Makers of network switches need a 1x5 QSFP cage assembly: one metal housing that guides, stops, latches and shields five plug-in modules in a row. Technicians swap modules live from the front aisle, without tools, using each module's own pull tab. The cage goes onto a finished board whose five connectors are already soldered, and that board may not be heated again. It stays there for the life of the switch.

**What it must fit**
- QSFP modules (SFF-8661), 18.35 x 8.5 mm, with a latch shoulder in each flank and a stop recess 10.6 mm wide in the top.
- Connectors at 19 mm pitch, 18.2 wide, 12.8 long and 5.35 mm high, beginning 45 mm behind the mouth and 2.9 mm before the module's stop.
- A bezel cut-out of 96.6 x 10.7 mm, its lower edge 0.7 mm below the board's top face. The board's edge lies 7.5 mm behind the mouth.
- Plated earth holes of 1.05 ±0.05 mm in a board at least 1.45 mm thick. Their pattern is open.

Air flows front to rear at about 2 m/s.

| Target | Limit |
|---|---|
| Volume | 100,000 a year |
| Factory cost | US$4 at most |
| Mass | 40 g at most |
| Depth overall | 70 mm at most |
| Port, clear | 18.65–18.85 x 8.7–8.9 mm |
| Latch to stop | 29.9 ±0.1 mm |
| Stop below port roof | 1.4 ±0.15 mm |
| Push on a module | seats under 60 N; stop bears 60 N |
| Withdrawal, unlatched | 30 N at most |
| Pull on a latched module | holds 125 N |
| Pull-off from board | holds 120 N |
| Fitting force | 45 N a hole at most |
| Gap between earth contacts, round module and bezel | 3 mm at most |
| Air openings over modules | 3 mm across at most |
| Duty | 100 swaps a port, −55 to 85 °C |

The designer's answer:

Sizes are in millimetres. The mouth is y = 0 and the board's top face is z = 0.

**1. What the loads ask**

A pull of 125 N on a module is shared by two flanks, so each latch carries 62.5 N. A module pushed home puts 60 N on its stop. Fitting may load each hole with 45 N. Everything else is a matter of small gaps: the module has only 0.2 to 0.5 of play in its port.

**2. Five ports must share their walls**

Five single cages side by side would be simple to stock. But the narrowest port plus two walls of 0.25 is 18.65 + 0.5 = 19.15, which is more than the 19 pitch. Walls of 0.15 would fit, but the latches are cut from them, and decision 4 shows that they would buckle.

So one cover spans the row, and four single-sheet dividers stand between the ports. Each port is 19 − 0.25 = 18.75 wide and 8.8 high.

The floor is a separate piece. Folded from the cover's own blank, it would have to swing shut over 20 divider pins. A separate floor goes straight down over them. It ends at y = 44.5, which is 0.5 short of the connectors. They end at 57.8, and the rear wall's inner face is at 61.75.

**3. One strip for the whole shell**

Latches and pins are springs, while the stops must be drawn. I use 0.25 stainless strip for cover, floor, dividers and the lid of decision 9. The parts list carries it as stainless steel 304, with the order line that governs: 301 half-hard to ASTM A666, yield 760 MPa and elongation 15% at least. It needs no plating, which serves the cost aim.

Mass: about 14,700 mm² x 0.25 x 0.0079 g/mm³ = 29 g, or about 30 g with springs. Strip of 0.4 would give 46 g and miss the limit.

**4. A latch that is its own lead-in**

Each flap is cut from a wall, rooted at the front and leaning inward toward the rear. The module pushes it aside on the way in; a pull then loads it along its length. A flap rooted at the rear would need a separate ramp at its free end.

- It is 8 long, 2.3 wide at the root and 1.8 at the tip, and stands 0.7 into the port. A centred module leaves 0.2 a side, so the overlap is 0.5; with the module hard against the far wall it is 0.3.
- Bending with a rigid root is 3Etδ/2L² = 3 x 193,000 x 0.25 x 0.5 / (2 x 8²) = 565 MPa as a centred module passes. Pressed flush (0.7) it is 790 MPa, above yield. The taper and the flexing wall lower this to an estimated 515 to 670 MPa, still to be tested. At 6 long it would be 1,400 MPa, and the flap would take a set.
- Buckling with the tip held is π²EI/(0.7L)² = about 160 N, against 62.5. With 0.15 strip it falls to 35 N.
- The flap leans 0.7 in 7.8, so friction of 0.09 must hold the tip on the module's shoulder.

Each port has a high flap on its left and a low one on its right. A divider can therefore carry one for each neighbour, with a 0.4 slit between them.

**5. A stop that is pushed along its own sheet**

A plain tab 10 wide, bent down 1.4, would see 60 x 1.4 / (10 x 0.25²/6) = 806 MPa at its fold, which is too much. Instead the roof is cut across at y = 47.9 and pressed down behind the cut into a pocket that slopes up over 5.8. The push runs mostly in the plane of the metal: 60 / (7.4 x 0.25) = 32 MPa on the lowest edge, before local bending.

The pocket is 10.2 wide at the roof and 7.4 below, and passes in the module's 10.6 recess. Drawing stretches the cut edge from 10.2 to 7.4 + 2 x 1.98 = 11.36, or 11.4% on average. This is why elongation is on the order.

**6. Earth and grip without heat**

Soldering is ruled out by the brief. Screws would need room in the board and would earth the cage at only a few points. I use press-fit pins cut from the walls: six under each of six walls and ten under the rear wall, 46 in all.

Each pin is 2.2 long and 1.2 wide over an eye of 0.6 x 1.85, so its two legs close in the 1.05 hole. The first pin stands under the flap's window, so its shoulder runs from y = 9.2 to 14.8, past the flap's root, to carry the press's force.

**7. Closing the gaps at the mouth**

Fingers cut from the shell would be far too stiff, since stiffness rises with the cube of thickness: 0.25 against 0.05 is 125 times. Separate springs of 0.05 phosphor bronze, nickel plated, clip round the front edges.

- Outer fingers arch 1.06 above the walls. The bezel leaves 0.70 above and below and 0.675 at the sides, so it presses them 0.36 to 0.38.
- Inner fingers stand 0.39 into the port. A centred module presses them 0.24 above and below and 0.19 at the sides.
- Each inner finger ends in a tongue that slants into a slot, where a module cannot snag it.

There are two long springs, two side springs and four divider springs.

**8. Tying the dividers in**

Pointed lugs pass through roof and rear wall and are folded over. A lug folded at the mouth would lie under the long spring's fingers, and one under the floor would hold the cage off the board. There the dividers have flush keys, which are welded; one more sits in the roof at y = 14. The keys have 0.15 of play lengthwise, because they also set the flaps' distance from the stops.

**9. Air**

Each port has 33 vents of 1.1, about 31 mm² open. The roof also has one window of 2.1 x 2 a port, which is √(2.1² + 2²) = 2.9 across its corners. A window of 2.1 x 4 would add 4.2 mm² of opening a port, but at 4.5 across it would miss the 3 mm limit.

Left open, the pockets' mouths would miss the limit too, even over a seated module, which leaves a slit 8.8 − 8.5 = 0.3 high and up to 9.7 long. So a flat lid of 88.6 x 8.2 lies on the roof over all five pockets, with holes round the folded lugs between them. It is welded round each pocket, with spots at most 3 apart. It costs one more die, the welding and about 1.4 g.

**Making, at 100,000 a year**

Nothing is bought but strip.
- Cover, floor, dividers, lid: a progressive die each. Folds across the grain have an inside radius of 0.25. The rear fold and the dividers' rear lugs lie along the grain and have 0.5, which cuts the outer-fibre strain from 33% to 20%.
- Springs: stamped, folded and nickel plated. The fold's inside radius is 0.125, or 2.5 times the foil.

**Assembly**

1. Clip a spring onto each divider's nose, longer tongues first, and weld it.
2. Lay the cover on its roof and put in the four dividers.
3. Put mandrels in the ports, the end ones 0.5 off the side walls. Press the floor on until its flanges snap over the side walls' catches; the walls must be free to spring inward.
4. Fold the lugs. Weld the keys, and the floor's nose to the side walls. Turn the cage upright, lay the lid on its roof and weld it round each pocket.
5. Push on the side springs, then the long springs, and weld one spot to a finger.
6. Gauge every port.

**Check against the brief**

| Target | Verdict |
|---|---|
| Volume | Served by a die for each piece |
| Cost | Not costed; served by one bare shell strip, stamping and no bought parts. Dies, plating and welding must be priced against US$4 before release |
| Mass | Met, about 30 g against 40 |
| Depth | Met, 62.4 over spring folds and rear lugs, against 70 |
| Port | Met between the walls, 18.75 x 8.8; over the spring bands 18.65 x 8.7, at the lower limits with nothing to spare, so any minus tolerance misses them. Open: the bands must be thinner or let into the walls, unless the buyer sets the limit between the walls |
| Latch to stop | 29.9 nominal; key play takes ±0.075 of the ±0.1 and leaves ±0.025 for the dies. A jig must set the dividers before their keys are welded, or the play be cut; then to be tested by gauge |
| Stop depth | 1.4 nominal, in the middle of 1.4 ±0.15; the drawn depth is to be measured on the first covers |
| Push and withdrawal | To be tested, with release by the module's own pull tab |
| Latched pull, 125 N | To be tested; about 160 N a flap by the sum above, less with a flexing root |
| Pull-off | To be tested; estimated 8 N a pin, 368 N in all |
| Fitting force | To be tested; estimated 26 to 39 N a pin |
| Contact gaps | Met with centred modules, 2.4 at the bezel's corners and about 1.3 at a module's, against 3; not shown with a module hard over to one side, for which the side fingers must change (see below) |
| Air openings | Met: vents 1.1, windows 2.9 across their corners; the lid closes the pockets' mouths |
| Duty | To be tested; all metal |

**Trade-offs, and what stays open**

- The side walls' flap windows are 8.9 long and open outward, so shielding needs a test of its own.
- A module hard over to one side leaves the far side fingers pressed only about 0.04. In a port of 18.85 they would stand 0.06 clear, and the contact gap would exceed 3. The crowns of the side and divider springs must be raised, and the withdrawal force checked with them.
- The pockets' flanks may stretch 13 to 14.5%, close to the 15% ordered. Each coil's certificate matters, and the first covers must be checked for splits. If they split, the flanks must slope more gently.
- A bezel cut-out only 10.2 high would press the outer fingers 0.61 and leave a small set.
- A divider's nose stands 2.3 ahead of its keys and can be bent by a sideways knock. This is not settled: the front keys must move nearer the mouth, with the long springs' inner bands notched to clear the dividers there, or the nose be shown to bear a badly aimed module.
- The pin rows are not staggered, so a cage on the board's other face must be offset. The board must then also be thicker than the pins' 2.2, for out of one of 1.45 their tips stand 0.75 and would hit the other cage's floor.

design.py (build123d, millimetres) builds the pieces and their assembly, and ends with product, the parts list, where each made piece names the folder of its shop programs. Its other words: bodies: what moves as one, the first standing still; joins: how the copies of a body hold; order: each copy with the way it comes from, and how far; show: about six seconds of the product at work; stands: false if it is held, hung or bolted down; mounted: what a wall, door or bench holds; set: formed after fitting; part_of: the larger machine; limbs: a latch, tab or flap that bends as part of its piece; yearly: how many are made in a year; spec: the ratings, loads, sizes and flows of such a product.

FILE: design.py
"""1x5 QSFP cage: a stamped stainless cover, floor, lid and four dividers, with EMI springs round the mouths.
In the cover, floor, lid and divider, y = 0 is the mouth and z = 0 the host's board."""
from itertools import pairwise
from math import atan, copysign, degrees

from build123d import *


# Shell. The ports are those of a QSFP cage (SFF-8663), for modules of 18.35 x 8.5
STRIP = {"material": "stainless steel 304", "temper": "order as 301 half-hard to ASTM A666, yield 760 MPa and elongation 15% at least"}
T, BEND_R, CORNER_R = 0.25, 0.25, 0.15  # strip, inside radius of its folds, radius of punched corners
REAR_R = 0.5  # inside radius of the rear wall's fold and the dividers' rear lugs, which lie along the strip's grain
PORTS, PITCH, PORT_H, DEPTH, MODULE_W = 5, 19, 8.8, 62, 18.35
SLIT = 0.4  # relief beside a bend
PLAY = 0.1  # of a tab in its slot
HEIGHT = PORT_H + 2 * T
MID_Z = HEIGHT / 2
WALL_X, REAR_Y, ROOF_Z = PORTS * PITCH / 2, DEPTH - T / 2, HEIGHT - T / 2  # middles of the cover's metal
SETBACK, REAR_SETBACK = BEND_R + T / 2, REAR_R + T / 2
FOLD_X, FOLD_Z = WALL_X - SETBACK, ROOF_Z - SETBACK  # where its side folds begin and end
FOLD_Y, REAR_Z = REAR_Y - REAR_SETBACK, ROOF_Z - REAR_SETBACK  # and its rear fold
WALL_L, DIVIDER_L = REAR_Y - SETBACK, DEPTH - T  # of the side walls and the dividers
PORT_XS = [(i - (PORTS - 1) / 2) * PITCH for i in range(PORTS)]
DIVIDER_XS = [x + PITCH / 2 for x in PORT_XS[:-1]]
EAR_W, EAR_L = 2.4, 2.3  # the rear wall's ears, which wrap onto the sides

# Roof, over each port
VENT_D, VENT_Y, VENT_ROWS, VENT_STEP = 1.1, 13.2, 13, (2.25, 2.55)
WINDOW, WINDOW_AT = (2.1, 2), (7, 34.6)  # under 3 across its corners
STOP_Y, STOP_DROP = 47.9, 1.4  # QSFP module stop: the cut front edge of a pocket, which takes the push in its own plane
POCKET_W = 10.2
POCKET_L = 5.8  # the die cuts and draws it as a louvre, with a sloping floor and no relief ahead of the cut
LID_EDGE = 1.2  # of the lid, round the pockets that it closes

# Latch flaps: a low one on the right of each port, a high one on its left. The wall round a flap's root flexes with it
FLAP_TIP = STOP_Y - 29.9  # QSFP: flap tip to stop
FLAP_END, FLAP_W, FLAP_TIP_W, FLAP_R = 18.9, 2.3, 1.8, 1
FLAP_ROOT, FLAP_REACH = FLAP_TIP - 8, 0.7  # in strip that can be folded, a shorter flap takes a set
FLAP_ZS = {lean: MID_Z + lean * (FLAP_W + SLIT) / 2 for lean in (-1, 1)}  # by the way it leans in x

# Needle-eye pins, for plated holes of 1.05
PIN_L, PIN_NECK, PIN_W, PIN_TIP, SHOULDER_W = 2.2, 0.95, 1.2, 0.5, 2.4
SWELL_ZS, EYE_ZS = (-0.65, -1.15), (0.2, -1.65)  # the eye runs past both ends of what touches the hole
EYE_W, EYE_END = 0.6, 0.3
PIN_YS, LAST_PIN_Y = [13.6 + 7 * i for i in range(5)], 51.5  # the same under the dividers
# The first pin stands under the flap: its shoulder runs on past the flap's root, to carry the press's force
SHOULDER_Y = FLAP_ROOT - 0.8
SHOULDERS = [(SHOULDER_Y if y < FLAP_END else y - SHOULDER_W / 2, y + SHOULDER_W / 2) for y in PIN_YS]
REAR_PIN_XS = [x + dx for x in PORT_XS for dx in (-5, 2)]

# Floor, its flanges, and the catches that they snap over
FLOOR_L = STOP_Y - 2.9 - 0.5  # ends 0.5 short of the host's QSFP connectors, which begin 2.9 before the stop
FLANGE_X, FLANGE_Y, FLANGE_STEP, FLANGE_END, FLANGE_LOW, FLANGE_H = WALL_X + T, 10.7, 19.1, 43.6, 1.6, 4.2
FLARE_Z, FLARE = 3.6, 0.2  # the flanges' tops lead the side walls in
NOTCH_X, NOTCH_Z = WALL_X - SLIT, 0.7  # where the side walls' pins pass through the folds
CATCH_YS, CATCH_ROOT, CATCH_TIP, CATCH_W, CATCH_WINDOW = (20.8, 36.7), 1.5, 2.8, 1.2, (1.9, 1.7)
CATCH_REACH = 0.3

# Divider tabs: flush keys, which are welded, and pointed lugs, which are folded over, those of a pair opposite ways
KEY_Y, KEY_L, KEY_RELIEF = 14, 2.6, (0.8, 0.4)
KEY_PLAY = 0.15  # the keys set the flaps' distance from the stops
NOSE_KEY_Y, TAIL_KEY_Y = 3.6, sum(PIN_YS[-2:]) / 2  # one ties the mouth to roof and floor, the other holds the floor's rear
ROOF_KEY_YS, FLOOR_KEY_YS = (NOSE_KEY_Y, KEY_Y), (NOSE_KEY_Y, TAIL_KEY_Y)
NOSE_LUG_Y, LUG_YS, LUG_W, LUG_GAP, LUG_REACH = 9.6, (25.6, 38, 52.4), 1.15, 0.5, 1.05
KEY_CHAMFER, LUG_CHAMFER = 0.1, 0.3
REAR_LUG_Z = 3  # this lug holds the rear wall, and so its pins, in place
NOSE_STEP = 0.15  # room for the long springs' bands

# EMI springs, about the middle of the wall that they grip: y rearward, z outward
FOIL = 0.05
LEAF_Z = (T + FOIL) / 2
TOE = [(6.4, LEAF_Z - 0.06, 0.6), (6.9, LEAF_Z + 0.2)]  # an outer finger's foot turns up, to ride onto the wall
OUTER_LEAF = [(0, LEAF_Z), (1, LEAF_Z, 0.6), (3.7, LEAF_Z + 1.6, 3.5), *TOE]
OUTER_ROOT, OUTER_SLOT, INNER_ROOT, FINGER_CHAMFER = 1.3, (0.4, 0.7), 1.9, 0.4
CROWN_Y, CROWN_H = 4.4, 0.35  # of an inner finger; a module presses it 0.2
# Each inner finger ends in a tongue that slants into a slot, so that a module cannot snag it
TONGUE_Y, TONGUE_W, TONGUE_SLOT, TONGUE_SLOT_Y = 6.6, 1.2, (1.6, 1.1), 7.6
KNEE_YS, TONGUE_L, TONGUE_DIP = (7.2, 7.6), 0.35, 0.12  # on a divider two share a slot, and the longer is laid on first
FINGERS, FINGER_PITCH, FINGER_W = 6, 3, 2.5
FINGER_XS = [x + (i - (FINGERS - 1) / 2) * FINGER_PITCH for x in PORT_XS for i in range(FINGERS)]
LONG_L = 2 * NOTCH_X
SIDE_L, SIDE_FINGER_W, SIDE_FINGERS, SIDE_SLOTS = 8.3, 3.2, (-1.8, 1.8), (-1.5, 1.5)


def outline(corners):
    """A face through corners (u, v) or (u, v, radius)."""
    with BuildSketch() as face:
        with BuildLine():
            FilletPolyline([c[:2] for c in corners], radius=[c[2] if c[2:] else 0 for c in corners], close=True)
        make_face()
    return face.sketch


def bent(path, thickness=T):
    """The section of a strip whose middle follows path; a corner's third number is its inside radius."""
    with BuildSketch() as face:
        with BuildLine():
            FilletPolyline([c[:2] for c in path], radius=[c[2] + thickness / 2 for c in path[1:-1]])
        trace(line_width=thickness)
    return face.sketch


def rectangle(u, v, size, radius=CORNER_R):
    return [(u + a * size[0] / 2, v + b * size[1] / 2, radius) for a, b in ((-1, -1), (1, -1), (1, 1), (-1, 1))]


def mirrored(u, half):
    """The corners of half a shape on the left of u, and back on its right."""
    return [(u - w, *rest) for w, *rest in half] + [(u + w, *rest) for w, *rest in half[::-1]]


def pin(u):
    return mirrored(u, [(PIN_NECK / 2, 0), *[(PIN_W / 2, z, 1) for z in SWELL_ZS], (PIN_TIP / 2, -PIN_L, 0.2)])


def eye(u):
    top, bottom = ((EYE_END / 2, z, CORNER_R) for z in EYE_ZS)
    return mirrored(u, [top, *[(EYE_W / 2, z, 0.7) for z in SWELL_ZS], bottom])


def in_line(features):
    """The corners of an edge's features, in their order along it."""
    return [c for corners in sorted(features) for c in corners]


def pinned_edge(z, end, keys=()):
    """A wall's lower edge, front to rear: it runs at z over the floor, and its pins' shoulders stand on the board."""
    feet = [[(a, z), (a, 0, CORNER_R), *pin(y), (b, 0, CORNER_R), (b, z)] for y, (a, b) in zip(PIN_YS, SHOULDERS)]
    return in_line([*feet, *keys]) + [(end + PLAY, z), (end + PLAY, 0, CORNER_R), *pin(LAST_PIN_Y)]


def flap_shape(lean, tip, tip_w=FLAP_TIP_W, room=0):
    """Its edge by the wall's middle is straight; the other tapers."""
    (low, high), (tip_low, tip_high) = (sorted(MID_Z + lean * (SLIT / 2 + z) for z in (-room, w + room)) for w in (FLAP_W, tip_w))
    return [(FLAP_ROOT, low), (tip, tip_low), (tip, tip_high), (FLAP_ROOT, high)]


def flap_window(lean):
    """It tapers half as much as its flap."""
    return [(*c, CORNER_R) for c in flap_shape(lean, FLAP_END, (FLAP_W + FLAP_TIP_W) / 2, SLIT)]


def flap_path(lean):
    return [(0, FLAP_ROOT - SLIT), (0, FLAP_ROOT + SLIT / 2, FLAP_R), (lean * FLAP_REACH, FLAP_TIP)]


def flap(lean):
    """A latch flap: rooted at the front, so that it is its own lead-in, and tapered to spread the bending."""
    with BuildPart() as part:
        with BuildSketch():
            add(bent(flap_path(lean)))
        extrude(amount=HEIGHT)
        with BuildSketch(Plane.YZ):
            add(outline(flap_shape(lean, FLAP_TIP)))
        extrude(amount=2 * FLAP_REACH, both=True, mode=Mode.INTERSECT)
    return part.part


WALL_HOLES = [*[rectangle(TONGUE_SLOT_Y, MID_Z + z, TONGUE_SLOT[::-1]) for z in SIDE_FINGERS], *map(eye, [*PIN_YS, LAST_PIN_Y])]


def wall(corners, leans):
    """A side wall or divider about x = 0, with slots for its spring, pin eyes and latch flaps."""
    with BuildPart() as part:
        with BuildSketch(Plane.YZ):
            add(outline(corners))
            for hole in WALL_HOLES + [flap_window(lean) for lean in leans]:
                add(outline(hole), mode=Mode.SUBTRACT)
        extrude(amount=T / 2, both=True)
        add([flap(lean) for lean in leans])
    return part.part


def key_slot(x, y):
    """An I, whose bars leave the corners of the key free."""
    waist, bar, end = (T + PLAY) / 2, KEY_RELIEF[0] / 2, (KEY_L + KEY_PLAY) / 2
    half = [(bar, end, CORNER_R), (bar, end - KEY_RELIEF[1], CORNER_R), (waist, end - KEY_RELIEF[1])]
    return mirrored(x, [(w, y + way * v, *r) for way in (-1, 1) for w, v, *r in half[::-way]])


def lug_slot(x, y, room=SETBACK):
    """It bears on the back of a lug, and leaves room for its bend."""
    back, end = (T + PLAY) / 2, LUG_W / 2 + 2 * PLAY
    return [(x + u, y + v, CORNER_R) for u, v in ((-back, end), (-back, -end), (room, -end), (room, end))]


def pair_slot(x, y):
    """A Z: the slots of two lugs, run together."""
    _, back, bend, _ = lug_slot(0, -(LUG_W + LUG_GAP) / 2)
    half = [(back[0], -LUG_GAP / 2), back, bend, (bend[0], -LUG_GAP / 2)]
    return [(x + way * u, y + way * v, *r) for way in (1, -1) for u, v, *r in half]


def lug_notch(x):
    """A lug's slot in the rear wall, open downward, with a lead-in."""
    back, _, _, bend = lug_slot(x, REAR_LUG_Z, REAR_SETBACK)
    return [(back[0] - SLIT, 0), (back[0], SLIT), back, bend, (bend[0], SLIT), (bend[0] + SLIT, 0)]


SIDE_EDGE = [(0, T), (SHOULDER_Y, T), *pinned_edge(T + BEND_R, FLANGE_END)[1:], (WALL_L, 0, CORNER_R), (WALL_L, FOLD_Z)]
REAR_X = WALL_X - T / 2
REAR_EDGE = in_line([*map(pin, REAR_PIN_XS), *map(lug_notch, DIVIDER_XS)])
EAR_PATH = [(FOLD_X, REAR_Y), (FLANGE_X, REAR_Y, BEND_R), (FLANGE_X, DEPTH - EAR_L)]
VENTS = [(x + i * VENT_STEP[0], VENT_Y + row * VENT_STEP[1])
         for x in PORT_XS for row in range(VENT_ROWS) for i in range(-2, 3) if (i + row) % 2 == 0]
SPRING_SLOTS = [rectangle(x, TONGUE_SLOT_Y, TONGUE_SLOT) for x in FINGER_XS]
CATCH_OPENINGS = [rectangle(y, CATCH_ROOT + CATCH_WINDOW[1] / 2, CATCH_WINDOW) for y in CATCH_YS]
ROOF_SLOTS = [
    *[rectangle(x + WINDOW_AT[0], WINDOW_AT[1], WINDOW) for x in PORT_XS],
    *[pair_slot(x, y) for x in DIVIDER_XS for y in LUG_YS],
    *[lug_slot(x, NOSE_LUG_Y) for x in DIVIDER_XS],
    *[key_slot(x, y) for x in DIVIDER_XS for y in ROOF_KEY_YS],
]


def catch_path(side):
    return [(0, CATCH_ROOT - T), (0, CATCH_ROOT + PLAY, BEND_R), (side * CATCH_REACH, CATCH_TIP)]


def side_wall(side):
    """The wall at that side in x, with two catches that lean outward: a ramp below, a ledge above."""
    with BuildPart() as part:
        add(wall([*SIDE_EDGE, (0, FOLD_Z)], [-side]))
        with BuildSketch(Plane.YZ):
            add([outline(corners) for corners in CATCH_OPENINGS])
        extrude(amount=T, both=True, mode=Mode.SUBTRACT)
        with BuildSketch(*[Plane.XZ.offset(-y) for y in CATCH_YS]):
            add(bent(catch_path(side)))
        extrude(amount=CATCH_W / 2, both=True)
    return part.part


def pocket():
    """Deepest at its cut edge, with flanks of 45 degrees."""
    with BuildPart() as part:
        with BuildSketch(Plane.XZ):
            add(outline(mirrored(0, [(POCKET_W / 2, 0), (POCKET_W / 2 - STOP_DROP, -STOP_DROP)])))
        extrude(amount=-POCKET_L)
        split(bisect_by=Plane((0, POCKET_L, 0), z_dir=(0, -STOP_DROP, POCKET_L)))
    return part.part


def make_cover():
    with BuildPart() as cover:
        # roof, with its folds to the sides and rear
        with BuildSketch(Plane.XZ):
            add(bent([(-WALL_X, FOLD_Z - T), (-WALL_X, ROOF_Z, BEND_R), (WALL_X, ROOF_Z, BEND_R), (WALL_X, FOLD_Z - T)]))
        extrude(amount=-FOLD_Y)
        with BuildSketch(Plane.YZ):
            add(bent([(FOLD_Y - T, ROOF_Z), (REAR_Y, ROOF_Z, REAR_R), (REAR_Y, REAR_Z - T)]))
        extrude(amount=FOLD_X, both=True)
        # side walls
        add([Pos(side * WALL_X, 0) * side_wall(side) for side in (-1, 1)])
        # rear wall and its ears
        with BuildSketch(Plane.XZ.offset(-REAR_Y)):
            add(outline([(-REAR_X, REAR_Z), (-REAR_X, 0), *REAR_EDGE, (REAR_X, 0), (REAR_X, REAR_Z)]))
            add([outline(eye(x)) for x in REAR_PIN_XS], mode=Mode.SUBTRACT)
        extrude(amount=T / 2, both=True)
        with BuildSketch(Plane.XY.offset(MID_Z)):
            add(bent(EAR_PATH))
            mirror(about=Plane.YZ)
        extrude(amount=EAR_W / 2, both=True)
        # pockets: the underside, then the hollow
        for face_z, mode in ((HEIGHT - T, Mode.ADD), (HEIGHT, Mode.SUBTRACT)):
            add([Pos(x, STOP_Y, face_z) * pocket() for x in PORT_XS], mode=mode)
        # vents, windows and slots
        with BuildSketch(Plane.XY.offset(HEIGHT)):
            add([outline(corners) for corners in SPRING_SLOTS + ROOF_SLOTS])
            with Locations(VENTS):
                Circle(VENT_D / 2)
        extrude(amount=-T, mode=Mode.SUBTRACT)
    return cover.part


FLANGE_Z = T + BEND_R  # where the floor's folds end
NOSE_X, NOSE_Y = WALL_X + T / 2, SHOULDER_Y - 2 * PLAY  # the floor's nose lies under the side walls
FLANGE_PATH = [(NOTCH_X, T / 2), (FLANGE_X, T / 2, BEND_R), (FLANGE_X, FLARE_Z, BEND_R), (FLANGE_X + FLARE, FLANGE_H)]
FLANGE_EDGE = [(FLANGE_Y, FLANGE_LOW, 0.4), (FLANGE_STEP, FLANGE_LOW, CORNER_R), (FLANGE_STEP, FLANGE_H, 0.4), (FLANGE_END, FLANGE_H, 0.4)]
FLANGE_WINDOWS = [rectangle(y, CATCH_TIP + PLAY - CATCH_WINDOW[1] / 2, CATCH_WINDOW) for y in CATCH_YS]
NOTCHES = [((a + b) / 2, b - a + 4 * PLAY) for a, b in SHOULDERS]  # middle and length of the room for each pin's shoulder
PIN_SLOTS = [rectangle(x, y, (T + 3 * PLAY, length)) for x in DIVIDER_XS for y, length in NOTCHES]
KEY_SLOTS = [key_slot(x, y) for x in DIVIDER_XS for y in FLOOR_KEY_YS]


def make_floor():
    with BuildPart() as floor:
        # folds and flanges
        with BuildSketch(Plane.XZ):
            add(bent(FLANGE_PATH))
        extrude(amount=-FLANGE_END)
        with BuildSketch(Plane.YZ):
            add(outline([(FLANGE_Y, 0), *FLANGE_EDGE, (FLANGE_END, 0)]))
            add([outline(corners) for corners in FLANGE_WINDOWS], mode=Mode.SUBTRACT)
            # notches for the side walls' pins
            add([outline(rectangle(y, 0, (length, 2 * NOTCH_Z), 0)) for y, length in NOTCHES], mode=Mode.SUBTRACT)
        extrude(amount=2 * WALL_X, mode=Mode.INTERSECT)
        mirror(about=Plane.YZ)
        # plate
        with BuildSketch():
            Rectangle(2 * NOTCH_X, FLOOR_L, align=(Align.CENTER, Align.MIN))
            Rectangle(2 * NOSE_X, NOSE_Y, align=(Align.CENTER, Align.MIN))
            add([outline(corners) for corners in SPRING_SLOTS + PIN_SLOTS + KEY_SLOTS], mode=Mode.SUBTRACT)
        extrude(amount=T)
    return floor.part


LID = (PORTS - 1) * PITCH + POCKET_W + 2 * LID_EDGE, POCKET_L + 2 * LID_EDGE
LID_HOLE = 2 * (LUG_REACH + SLIT), 2 * (LUG_W + SLIT) + LUG_GAP  # round a pair of folded lugs


def make_lid():
    """A flat strip on the roof, which closes the pockets' mouths."""
    with BuildPart() as lid:
        with BuildSketch(Plane.XY.offset(HEIGHT)):
            add(outline(rectangle(0, STOP_Y + POCKET_L / 2, LID)))
            add([outline(rectangle(x, LUG_YS[-1], LID_HOLE)) for x in DIVIDER_XS], mode=Mode.SUBTRACT)
        extrude(amount=T)
    return lid.part


def tab(u, length, root, tip, point):
    """A tab on an edge, with the corners of its tip chamfered by point."""
    return mirrored(u, [(length / 2, root), (length / 2, tip - copysign(point, tip - root)), (length / 2 - point, tip)])


def divider_edges(lugs=()):
    """The lower and the upper edge, front to rear; ahead of their first keys they step back from floor and roof."""
    top, nose = HEIGHT - T, NOSE_KEY_Y - KEY_L / 2
    lower = pinned_edge(T, FLOOR_L, [tab(y, KEY_L, T, 0, KEY_CHAMFER) for y in FLOOR_KEY_YS])
    upper = in_line([*lugs, *[tab(y, KEY_L, top, HEIGHT, KEY_CHAMFER) for y in ROOF_KEY_YS]])
    return ([(0, T + NOSE_STEP), (nose, T + NOSE_STEP), *lower[1:], (DIVIDER_L, 0, CORNER_R)],
            [(0, top - NOSE_STEP), (nose, top - NOSE_STEP), *upper[1:], (DIVIDER_L, top, REAR_R + T)])


def divider_tail(lug):
    """The rear edge, upward, round a lug of that half outline, whose bend begins between two reliefs."""
    side, root = LUG_W / 2 + SLIT, DIVIDER_L - REAR_R
    return [(y, z, *r) for z, y, *r in mirrored(REAR_LUG_Z, [(side, DIVIDER_L), (side, root, CORNER_R), (LUG_W / 2, root, CORNER_R), *lug])]


LUG_PATH, REAR_LUG_PATH = ([(0, -r - T), (0, T / 2, r), (LUG_REACH + r - BEND_R, T / 2)] for r in (BEND_R, REAR_R))
ROOF_LUGS = [(NOSE_LUG_Y, 0), *[(y - way * (LUG_W + LUG_GAP) / 2, turn) for y in LUG_YS for way, turn in ((1, 0), (-1, 180))]]


def lug(path):
    """It passes up through a sheet whose face is z = 0, and is folded onto that face."""
    with BuildPart() as part:
        with BuildSketch(Plane.XZ):
            add(bent(path))
        extrude(amount=LUG_W / 2, both=True)
        chamfer(part.edges().filter_by(Axis.Z).group_by(Axis.X)[-1], LUG_CHAMFER)
    return part.part


def make_divider():
    lower, upper = divider_edges()
    with BuildPart() as divider:
        add(wall(lower + divider_tail([(LUG_W / 2, DEPTH - REAR_R)]) + upper[::-1], list(FLAP_ZS)))
        add([Location((0, y, HEIGHT), (0, 0, turn)) * lug(LUG_PATH) for y, turn in ROOF_LUGS])
        add(Location((0, DEPTH, REAR_LUG_Z), (-90, 0, 0)) * lug(REAR_LUG_PATH))
    return divider.part

def outer_leaf(xs):
    """The path of the fingers that meet the bezel, and the tapered gaps between them, in (x, y)."""
    (narrow, wide), tip = OUTER_SLOT, OUTER_LEAF[-1][0]
    half = [(narrow / 2, OUTER_ROOT, CORNER_R), (wide / 2, tip - FINGER_CHAMFER), (wide / 2 + FINGER_CHAMFER, tip + PLAY)]
    return OUTER_LEAF, [mirrored(x, half) for x in xs]


def inner_leaf(xs, width, knee_y=KNEE_YS[0], way=1):
    """The path of the fingers that meet the module, and the gaps beside them."""
    path = [(0, -LEAF_Z), (INNER_ROOT + PLAY, -LEAF_Z, 0.6), (CROWN_Y, -LEAF_Z - CROWN_H, 1.5),
            (knee_y, -LEAF_Z, 0.3), (knee_y + TONGUE_L, TONGUE_DIP - LEAF_Z)]
    half = [(width / 2, INNER_ROOT, CORNER_R), (width / 2, TONGUE_Y - FINGER_CHAMFER, CORNER_R),
            (TONGUE_W / 2, TONGUE_Y, CORNER_R), (TONGUE_W / 2, knee_y + TONGUE_L + PLAY)]
    xs = [xs[0] - width - 1, *xs, xs[-1] + width + 1]
    gaps = [mirrored((a + b) / 2, [((b - a) / 2 - w, *rest) for w, *rest in half]) for a, b in pairwise(xs)]
    return [(y, way * z, *r) for y, z, *r in path], gaps


# Each spring: its length, the leaf above the wall and the one below it
SIDE_LEAF = inner_leaf(SIDE_FINGERS, SIDE_FINGER_W)
LONG_SPRING = LONG_L, outer_leaf(sorted(FINGER_XS + DIVIDER_XS)), inner_leaf(FINGER_XS, FINGER_W)

SIDE_SPRING = SIDE_L, outer_leaf(SIDE_SLOTS), SIDE_LEAF
DIVIDER_SPRING = SIDE_L, inner_leaf(SIDE_FINGERS, SIDE_FINGER_W, KNEE_YS[1], -1), SIDE_LEAF


def leaf(length, path, gaps):
    with BuildPart() as part:
        with BuildSketch(Plane.YZ):
            add(bent(path, FOIL))
        extrude(amount=length / 2, both=True)
        with BuildSketch():
            add([outline(corners) for corners in gaps])
        extrude(amount=MID_Z, both=True, mode=Mode.SUBTRACT)
    return part.part


def spring(length, upper, lower):
    """Two slotted leaves, joined by a fold round the wall's front edge."""
    with BuildPart() as part:
        with BuildSketch(Plane.YZ):
            Circle(T / 2 + FOIL)
            Circle(T / 2, mode=Mode.SUBTRACT)
            split(bisect_by=Plane.YZ, keep=Keep.BOTTOM)
        extrude(amount=length / 2, both=True)
        add([leaf(length, *upper), leaf(length, *lower)])
    return part.part


def make_long_spring():
    return spring(*LONG_SPRING)


def make_side_spring():
    return spring(*SIDE_SPRING)


def make_divider_spring():
    return spring(*DIVIDER_SPRING)


if __name__ == "__main__":
    divider, long_spring, side_spring, divider_spring = make_divider(), make_long_spring(), make_side_spring(), make_divider_spring()
    assembly = Compound(children=[
        Location((0, 0, PIN_L)) * make_cover(),  # Cover-1
        Location((0, 0, PIN_L)) * make_floor(),  # Floor-1
        Location((0, 0, PIN_L)) * make_lid(),  # Lid-1
        *[Location((x, 0, PIN_L)) * divider for x in DIVIDER_XS],  # Divider
        Location((0, 0, PIN_L + ROOF_Z)) * long_spring,  # Long spring-1
        Location((0, 0, PIN_L + T / 2), (0, 180, 0)) * long_spring,  # Long spring-2
        *[Location((side * WALL_X, 0, PIN_L + MID_Z), (0, side * 90, 0)) * side_spring for side in (-1, 1)],  # Side spring
        *[Location((x, 0, PIN_L + MID_Z), (0, 90, 0)) * divider_spring for x in DIVIDER_XS],  # Divider spring
    ])

STEEL = {**STRIP, "finish": "stainless steel"}
BRONZE = {"material": "phosphor bronze", "finish": "nickel", "flexible": True}
DIVIDERS, DIVIDER_SPRINGS = ([f"{name}-{i}" for i in range(1, PORTS)] for name in ("Divider", "Divider spring"))
WALLS = [("Cover-1", -WALL_X), *[(name, 0) for name in DIVIDERS], ("Cover-1", WALL_X)]  # each with its x in its piece
# A flap's swing: flush with its wall, and as a module passes in the middle of the port
FLAP_FLUSH, FLAP_SWING = (degrees(atan((FLAP_REACH - gap) / (FLAP_TIP - FLAP_ROOT))) for gap in (0, (PITCH - T - MODULE_W) / 2))


def latch(port, lean):
    copy, x = WALLS[port + (lean < 0)]
    low, high = sorted((x - lean * T, x + lean * (FLAP_REACH + T)))
    return {"name": f"latch {port + 1} {'left' if lean > 0 else 'right'}", "of": copy,
            "box": [[low, FLAP_ROOT + PLAY, FLAP_ZS[lean] - FLAP_W / 2 - PLAY], [high, FLAP_TIP + PLAY, FLAP_ZS[lean] + FLAP_W / 2 + PLAY]],
            "at": [PORT_XS[port] - lean * PITCH / 2, FLAP_ROOT, PIN_L + FLAP_ZS[lean]], "axis": [0, 0, lean], "range": [0, FLAP_FLUSH]}


LATCHES = [[latch(port, lean) for lean in (1, -1)] for port in range(PORTS)]

product = {
    "name": "1x5 QSFP cage assembly",
    "yearly": 100000,
    "part_of": "network switch",
    "pieces": {
        "Cover": {"folder": "cover", **STEEL},
        "Floor": {"folder": "floor", **STEEL},
        "Lid": {"folder": "lid", **STEEL},
        "Divider": {"folder": "divider", **STEEL, "set": True},
        "Long spring": {"folder": "long_spring", **BRONZE},
        "Side spring": {"folder": "side_spring", **BRONZE},
        "Divider spring": {"folder": "divider_spring", **BRONZE},
    },
    "bodies": {"cage": ["Cover-1"]},
    "joins": [
        # all welds are laser spots of 0.4, made from outside
        # the floor snaps on, and its nose is welded to the side walls' lower edges
        ["Floor-1", "Cover-1", "snap"], ["Floor-1", "Cover-1", "weld"],
        # the lid is welded round each pocket, with spots at most 3 apart
        ["Lid-1", "Cover-1", "weld"],
        # the dividers' lugs are not upset but folded over
        *[[name, "Cover-1", "stake"] for name in DIVIDERS],
        # their keys are welded flush in roof and floor
        *[[name, sheet, "weld"] for name in DIVIDERS for sheet in ("Cover-1", "Floor-1")],
        # each spring is welded through its band, one spot to a finger
        ["Long spring-1", "Cover-1", "weld"], ["Long spring-2", "Floor-1", "weld"],
        ["Side spring-1", "Cover-1", "weld"], ["Side spring-2", "Cover-1", "weld"],
        *[[*pair, "weld"] for pair in zip(DIVIDER_SPRINGS, DIVIDERS)],
    ],
    "limbs": [limb for pair in LATCHES for limb in pair],
    "order": [
        *[{"group": f"clad {name}", "steps": [{"put": [name]}, {"put": [clip], "from": [0, -1, 0], "travel": 10}]}
          for name, clip in zip(DIVIDERS, DIVIDER_SPRINGS)],
        # the cover lies on its roof in a nest; the dividers go in one by one, and mandrels in the ports hold them for the floor
        # the two end mandrels stand 0.5 off the side walls, which spring inward as the flanges pass their catches
        {"put": ["Cover-1"]},
        *[{"put": [f"@clad {name}"], "from": [0, 0, -1], "travel": 13} for name in DIVIDERS],
        {"put": ["Floor-1"], "from": [0, 0, -1], "travel": 8},
        # the lugs are folded before the lid is laid round them
        {"put": ["Lid-1"], "from": [0, 0, 1], "travel": 8},
        # a spring's tongues, which are the longer, are laid on the wall first; its toes then ride up the other face
        {"put": ["Side spring-1", "Side spring-2"], "from": [0, -1, 0], "travel": 10},
        {"put": ["Long spring-1", "Long spring-2"], "from": [0, -1, 0], "travel": 10},
    ],
    "show": [{"move": {limb["name"]: angle for limb in pair}, "seconds": seconds} for pair in LATCHES for angle, seconds in ((FLAP_SWING, 0.9), (0, 0.3))],
    "stands": False,
    "mounted": ["Cover-1", *DIVIDERS],  # by their pins, in the host's board
    "spec": {
        "mates": [["Cover-1", "QSFP cage"], ["Divider-2", "QSFP cage"]], "size": [97.5, DEPTH, None], "grams": 30,
        "loads": [
            # a pull of 125 N on the module in port 5, shared by its two flaps, whose tips friction holds on the module's shoulders
            *[{"on": copy, "newtons": 125 / 2, "way": [0, -1, 0],
               "at": [PORT_XS[-1] - lean * (PITCH / 2 - FLAP_REACH), FLAP_TIP, PIN_L + FLAP_ZS[lean]]}
              for copy, lean in ((DIVIDERS[-1], 1), ("Cover-1", -1))],
            # the module in port 3 is pushed home against the lowest edge of its stop
            {"on": "Cover-1", "newtons": 60, "way": [0, 1, 0], "at": [0, STOP_Y, PIN_L + ROOF_Z - STOP_DROP]},
        ],
    },
}
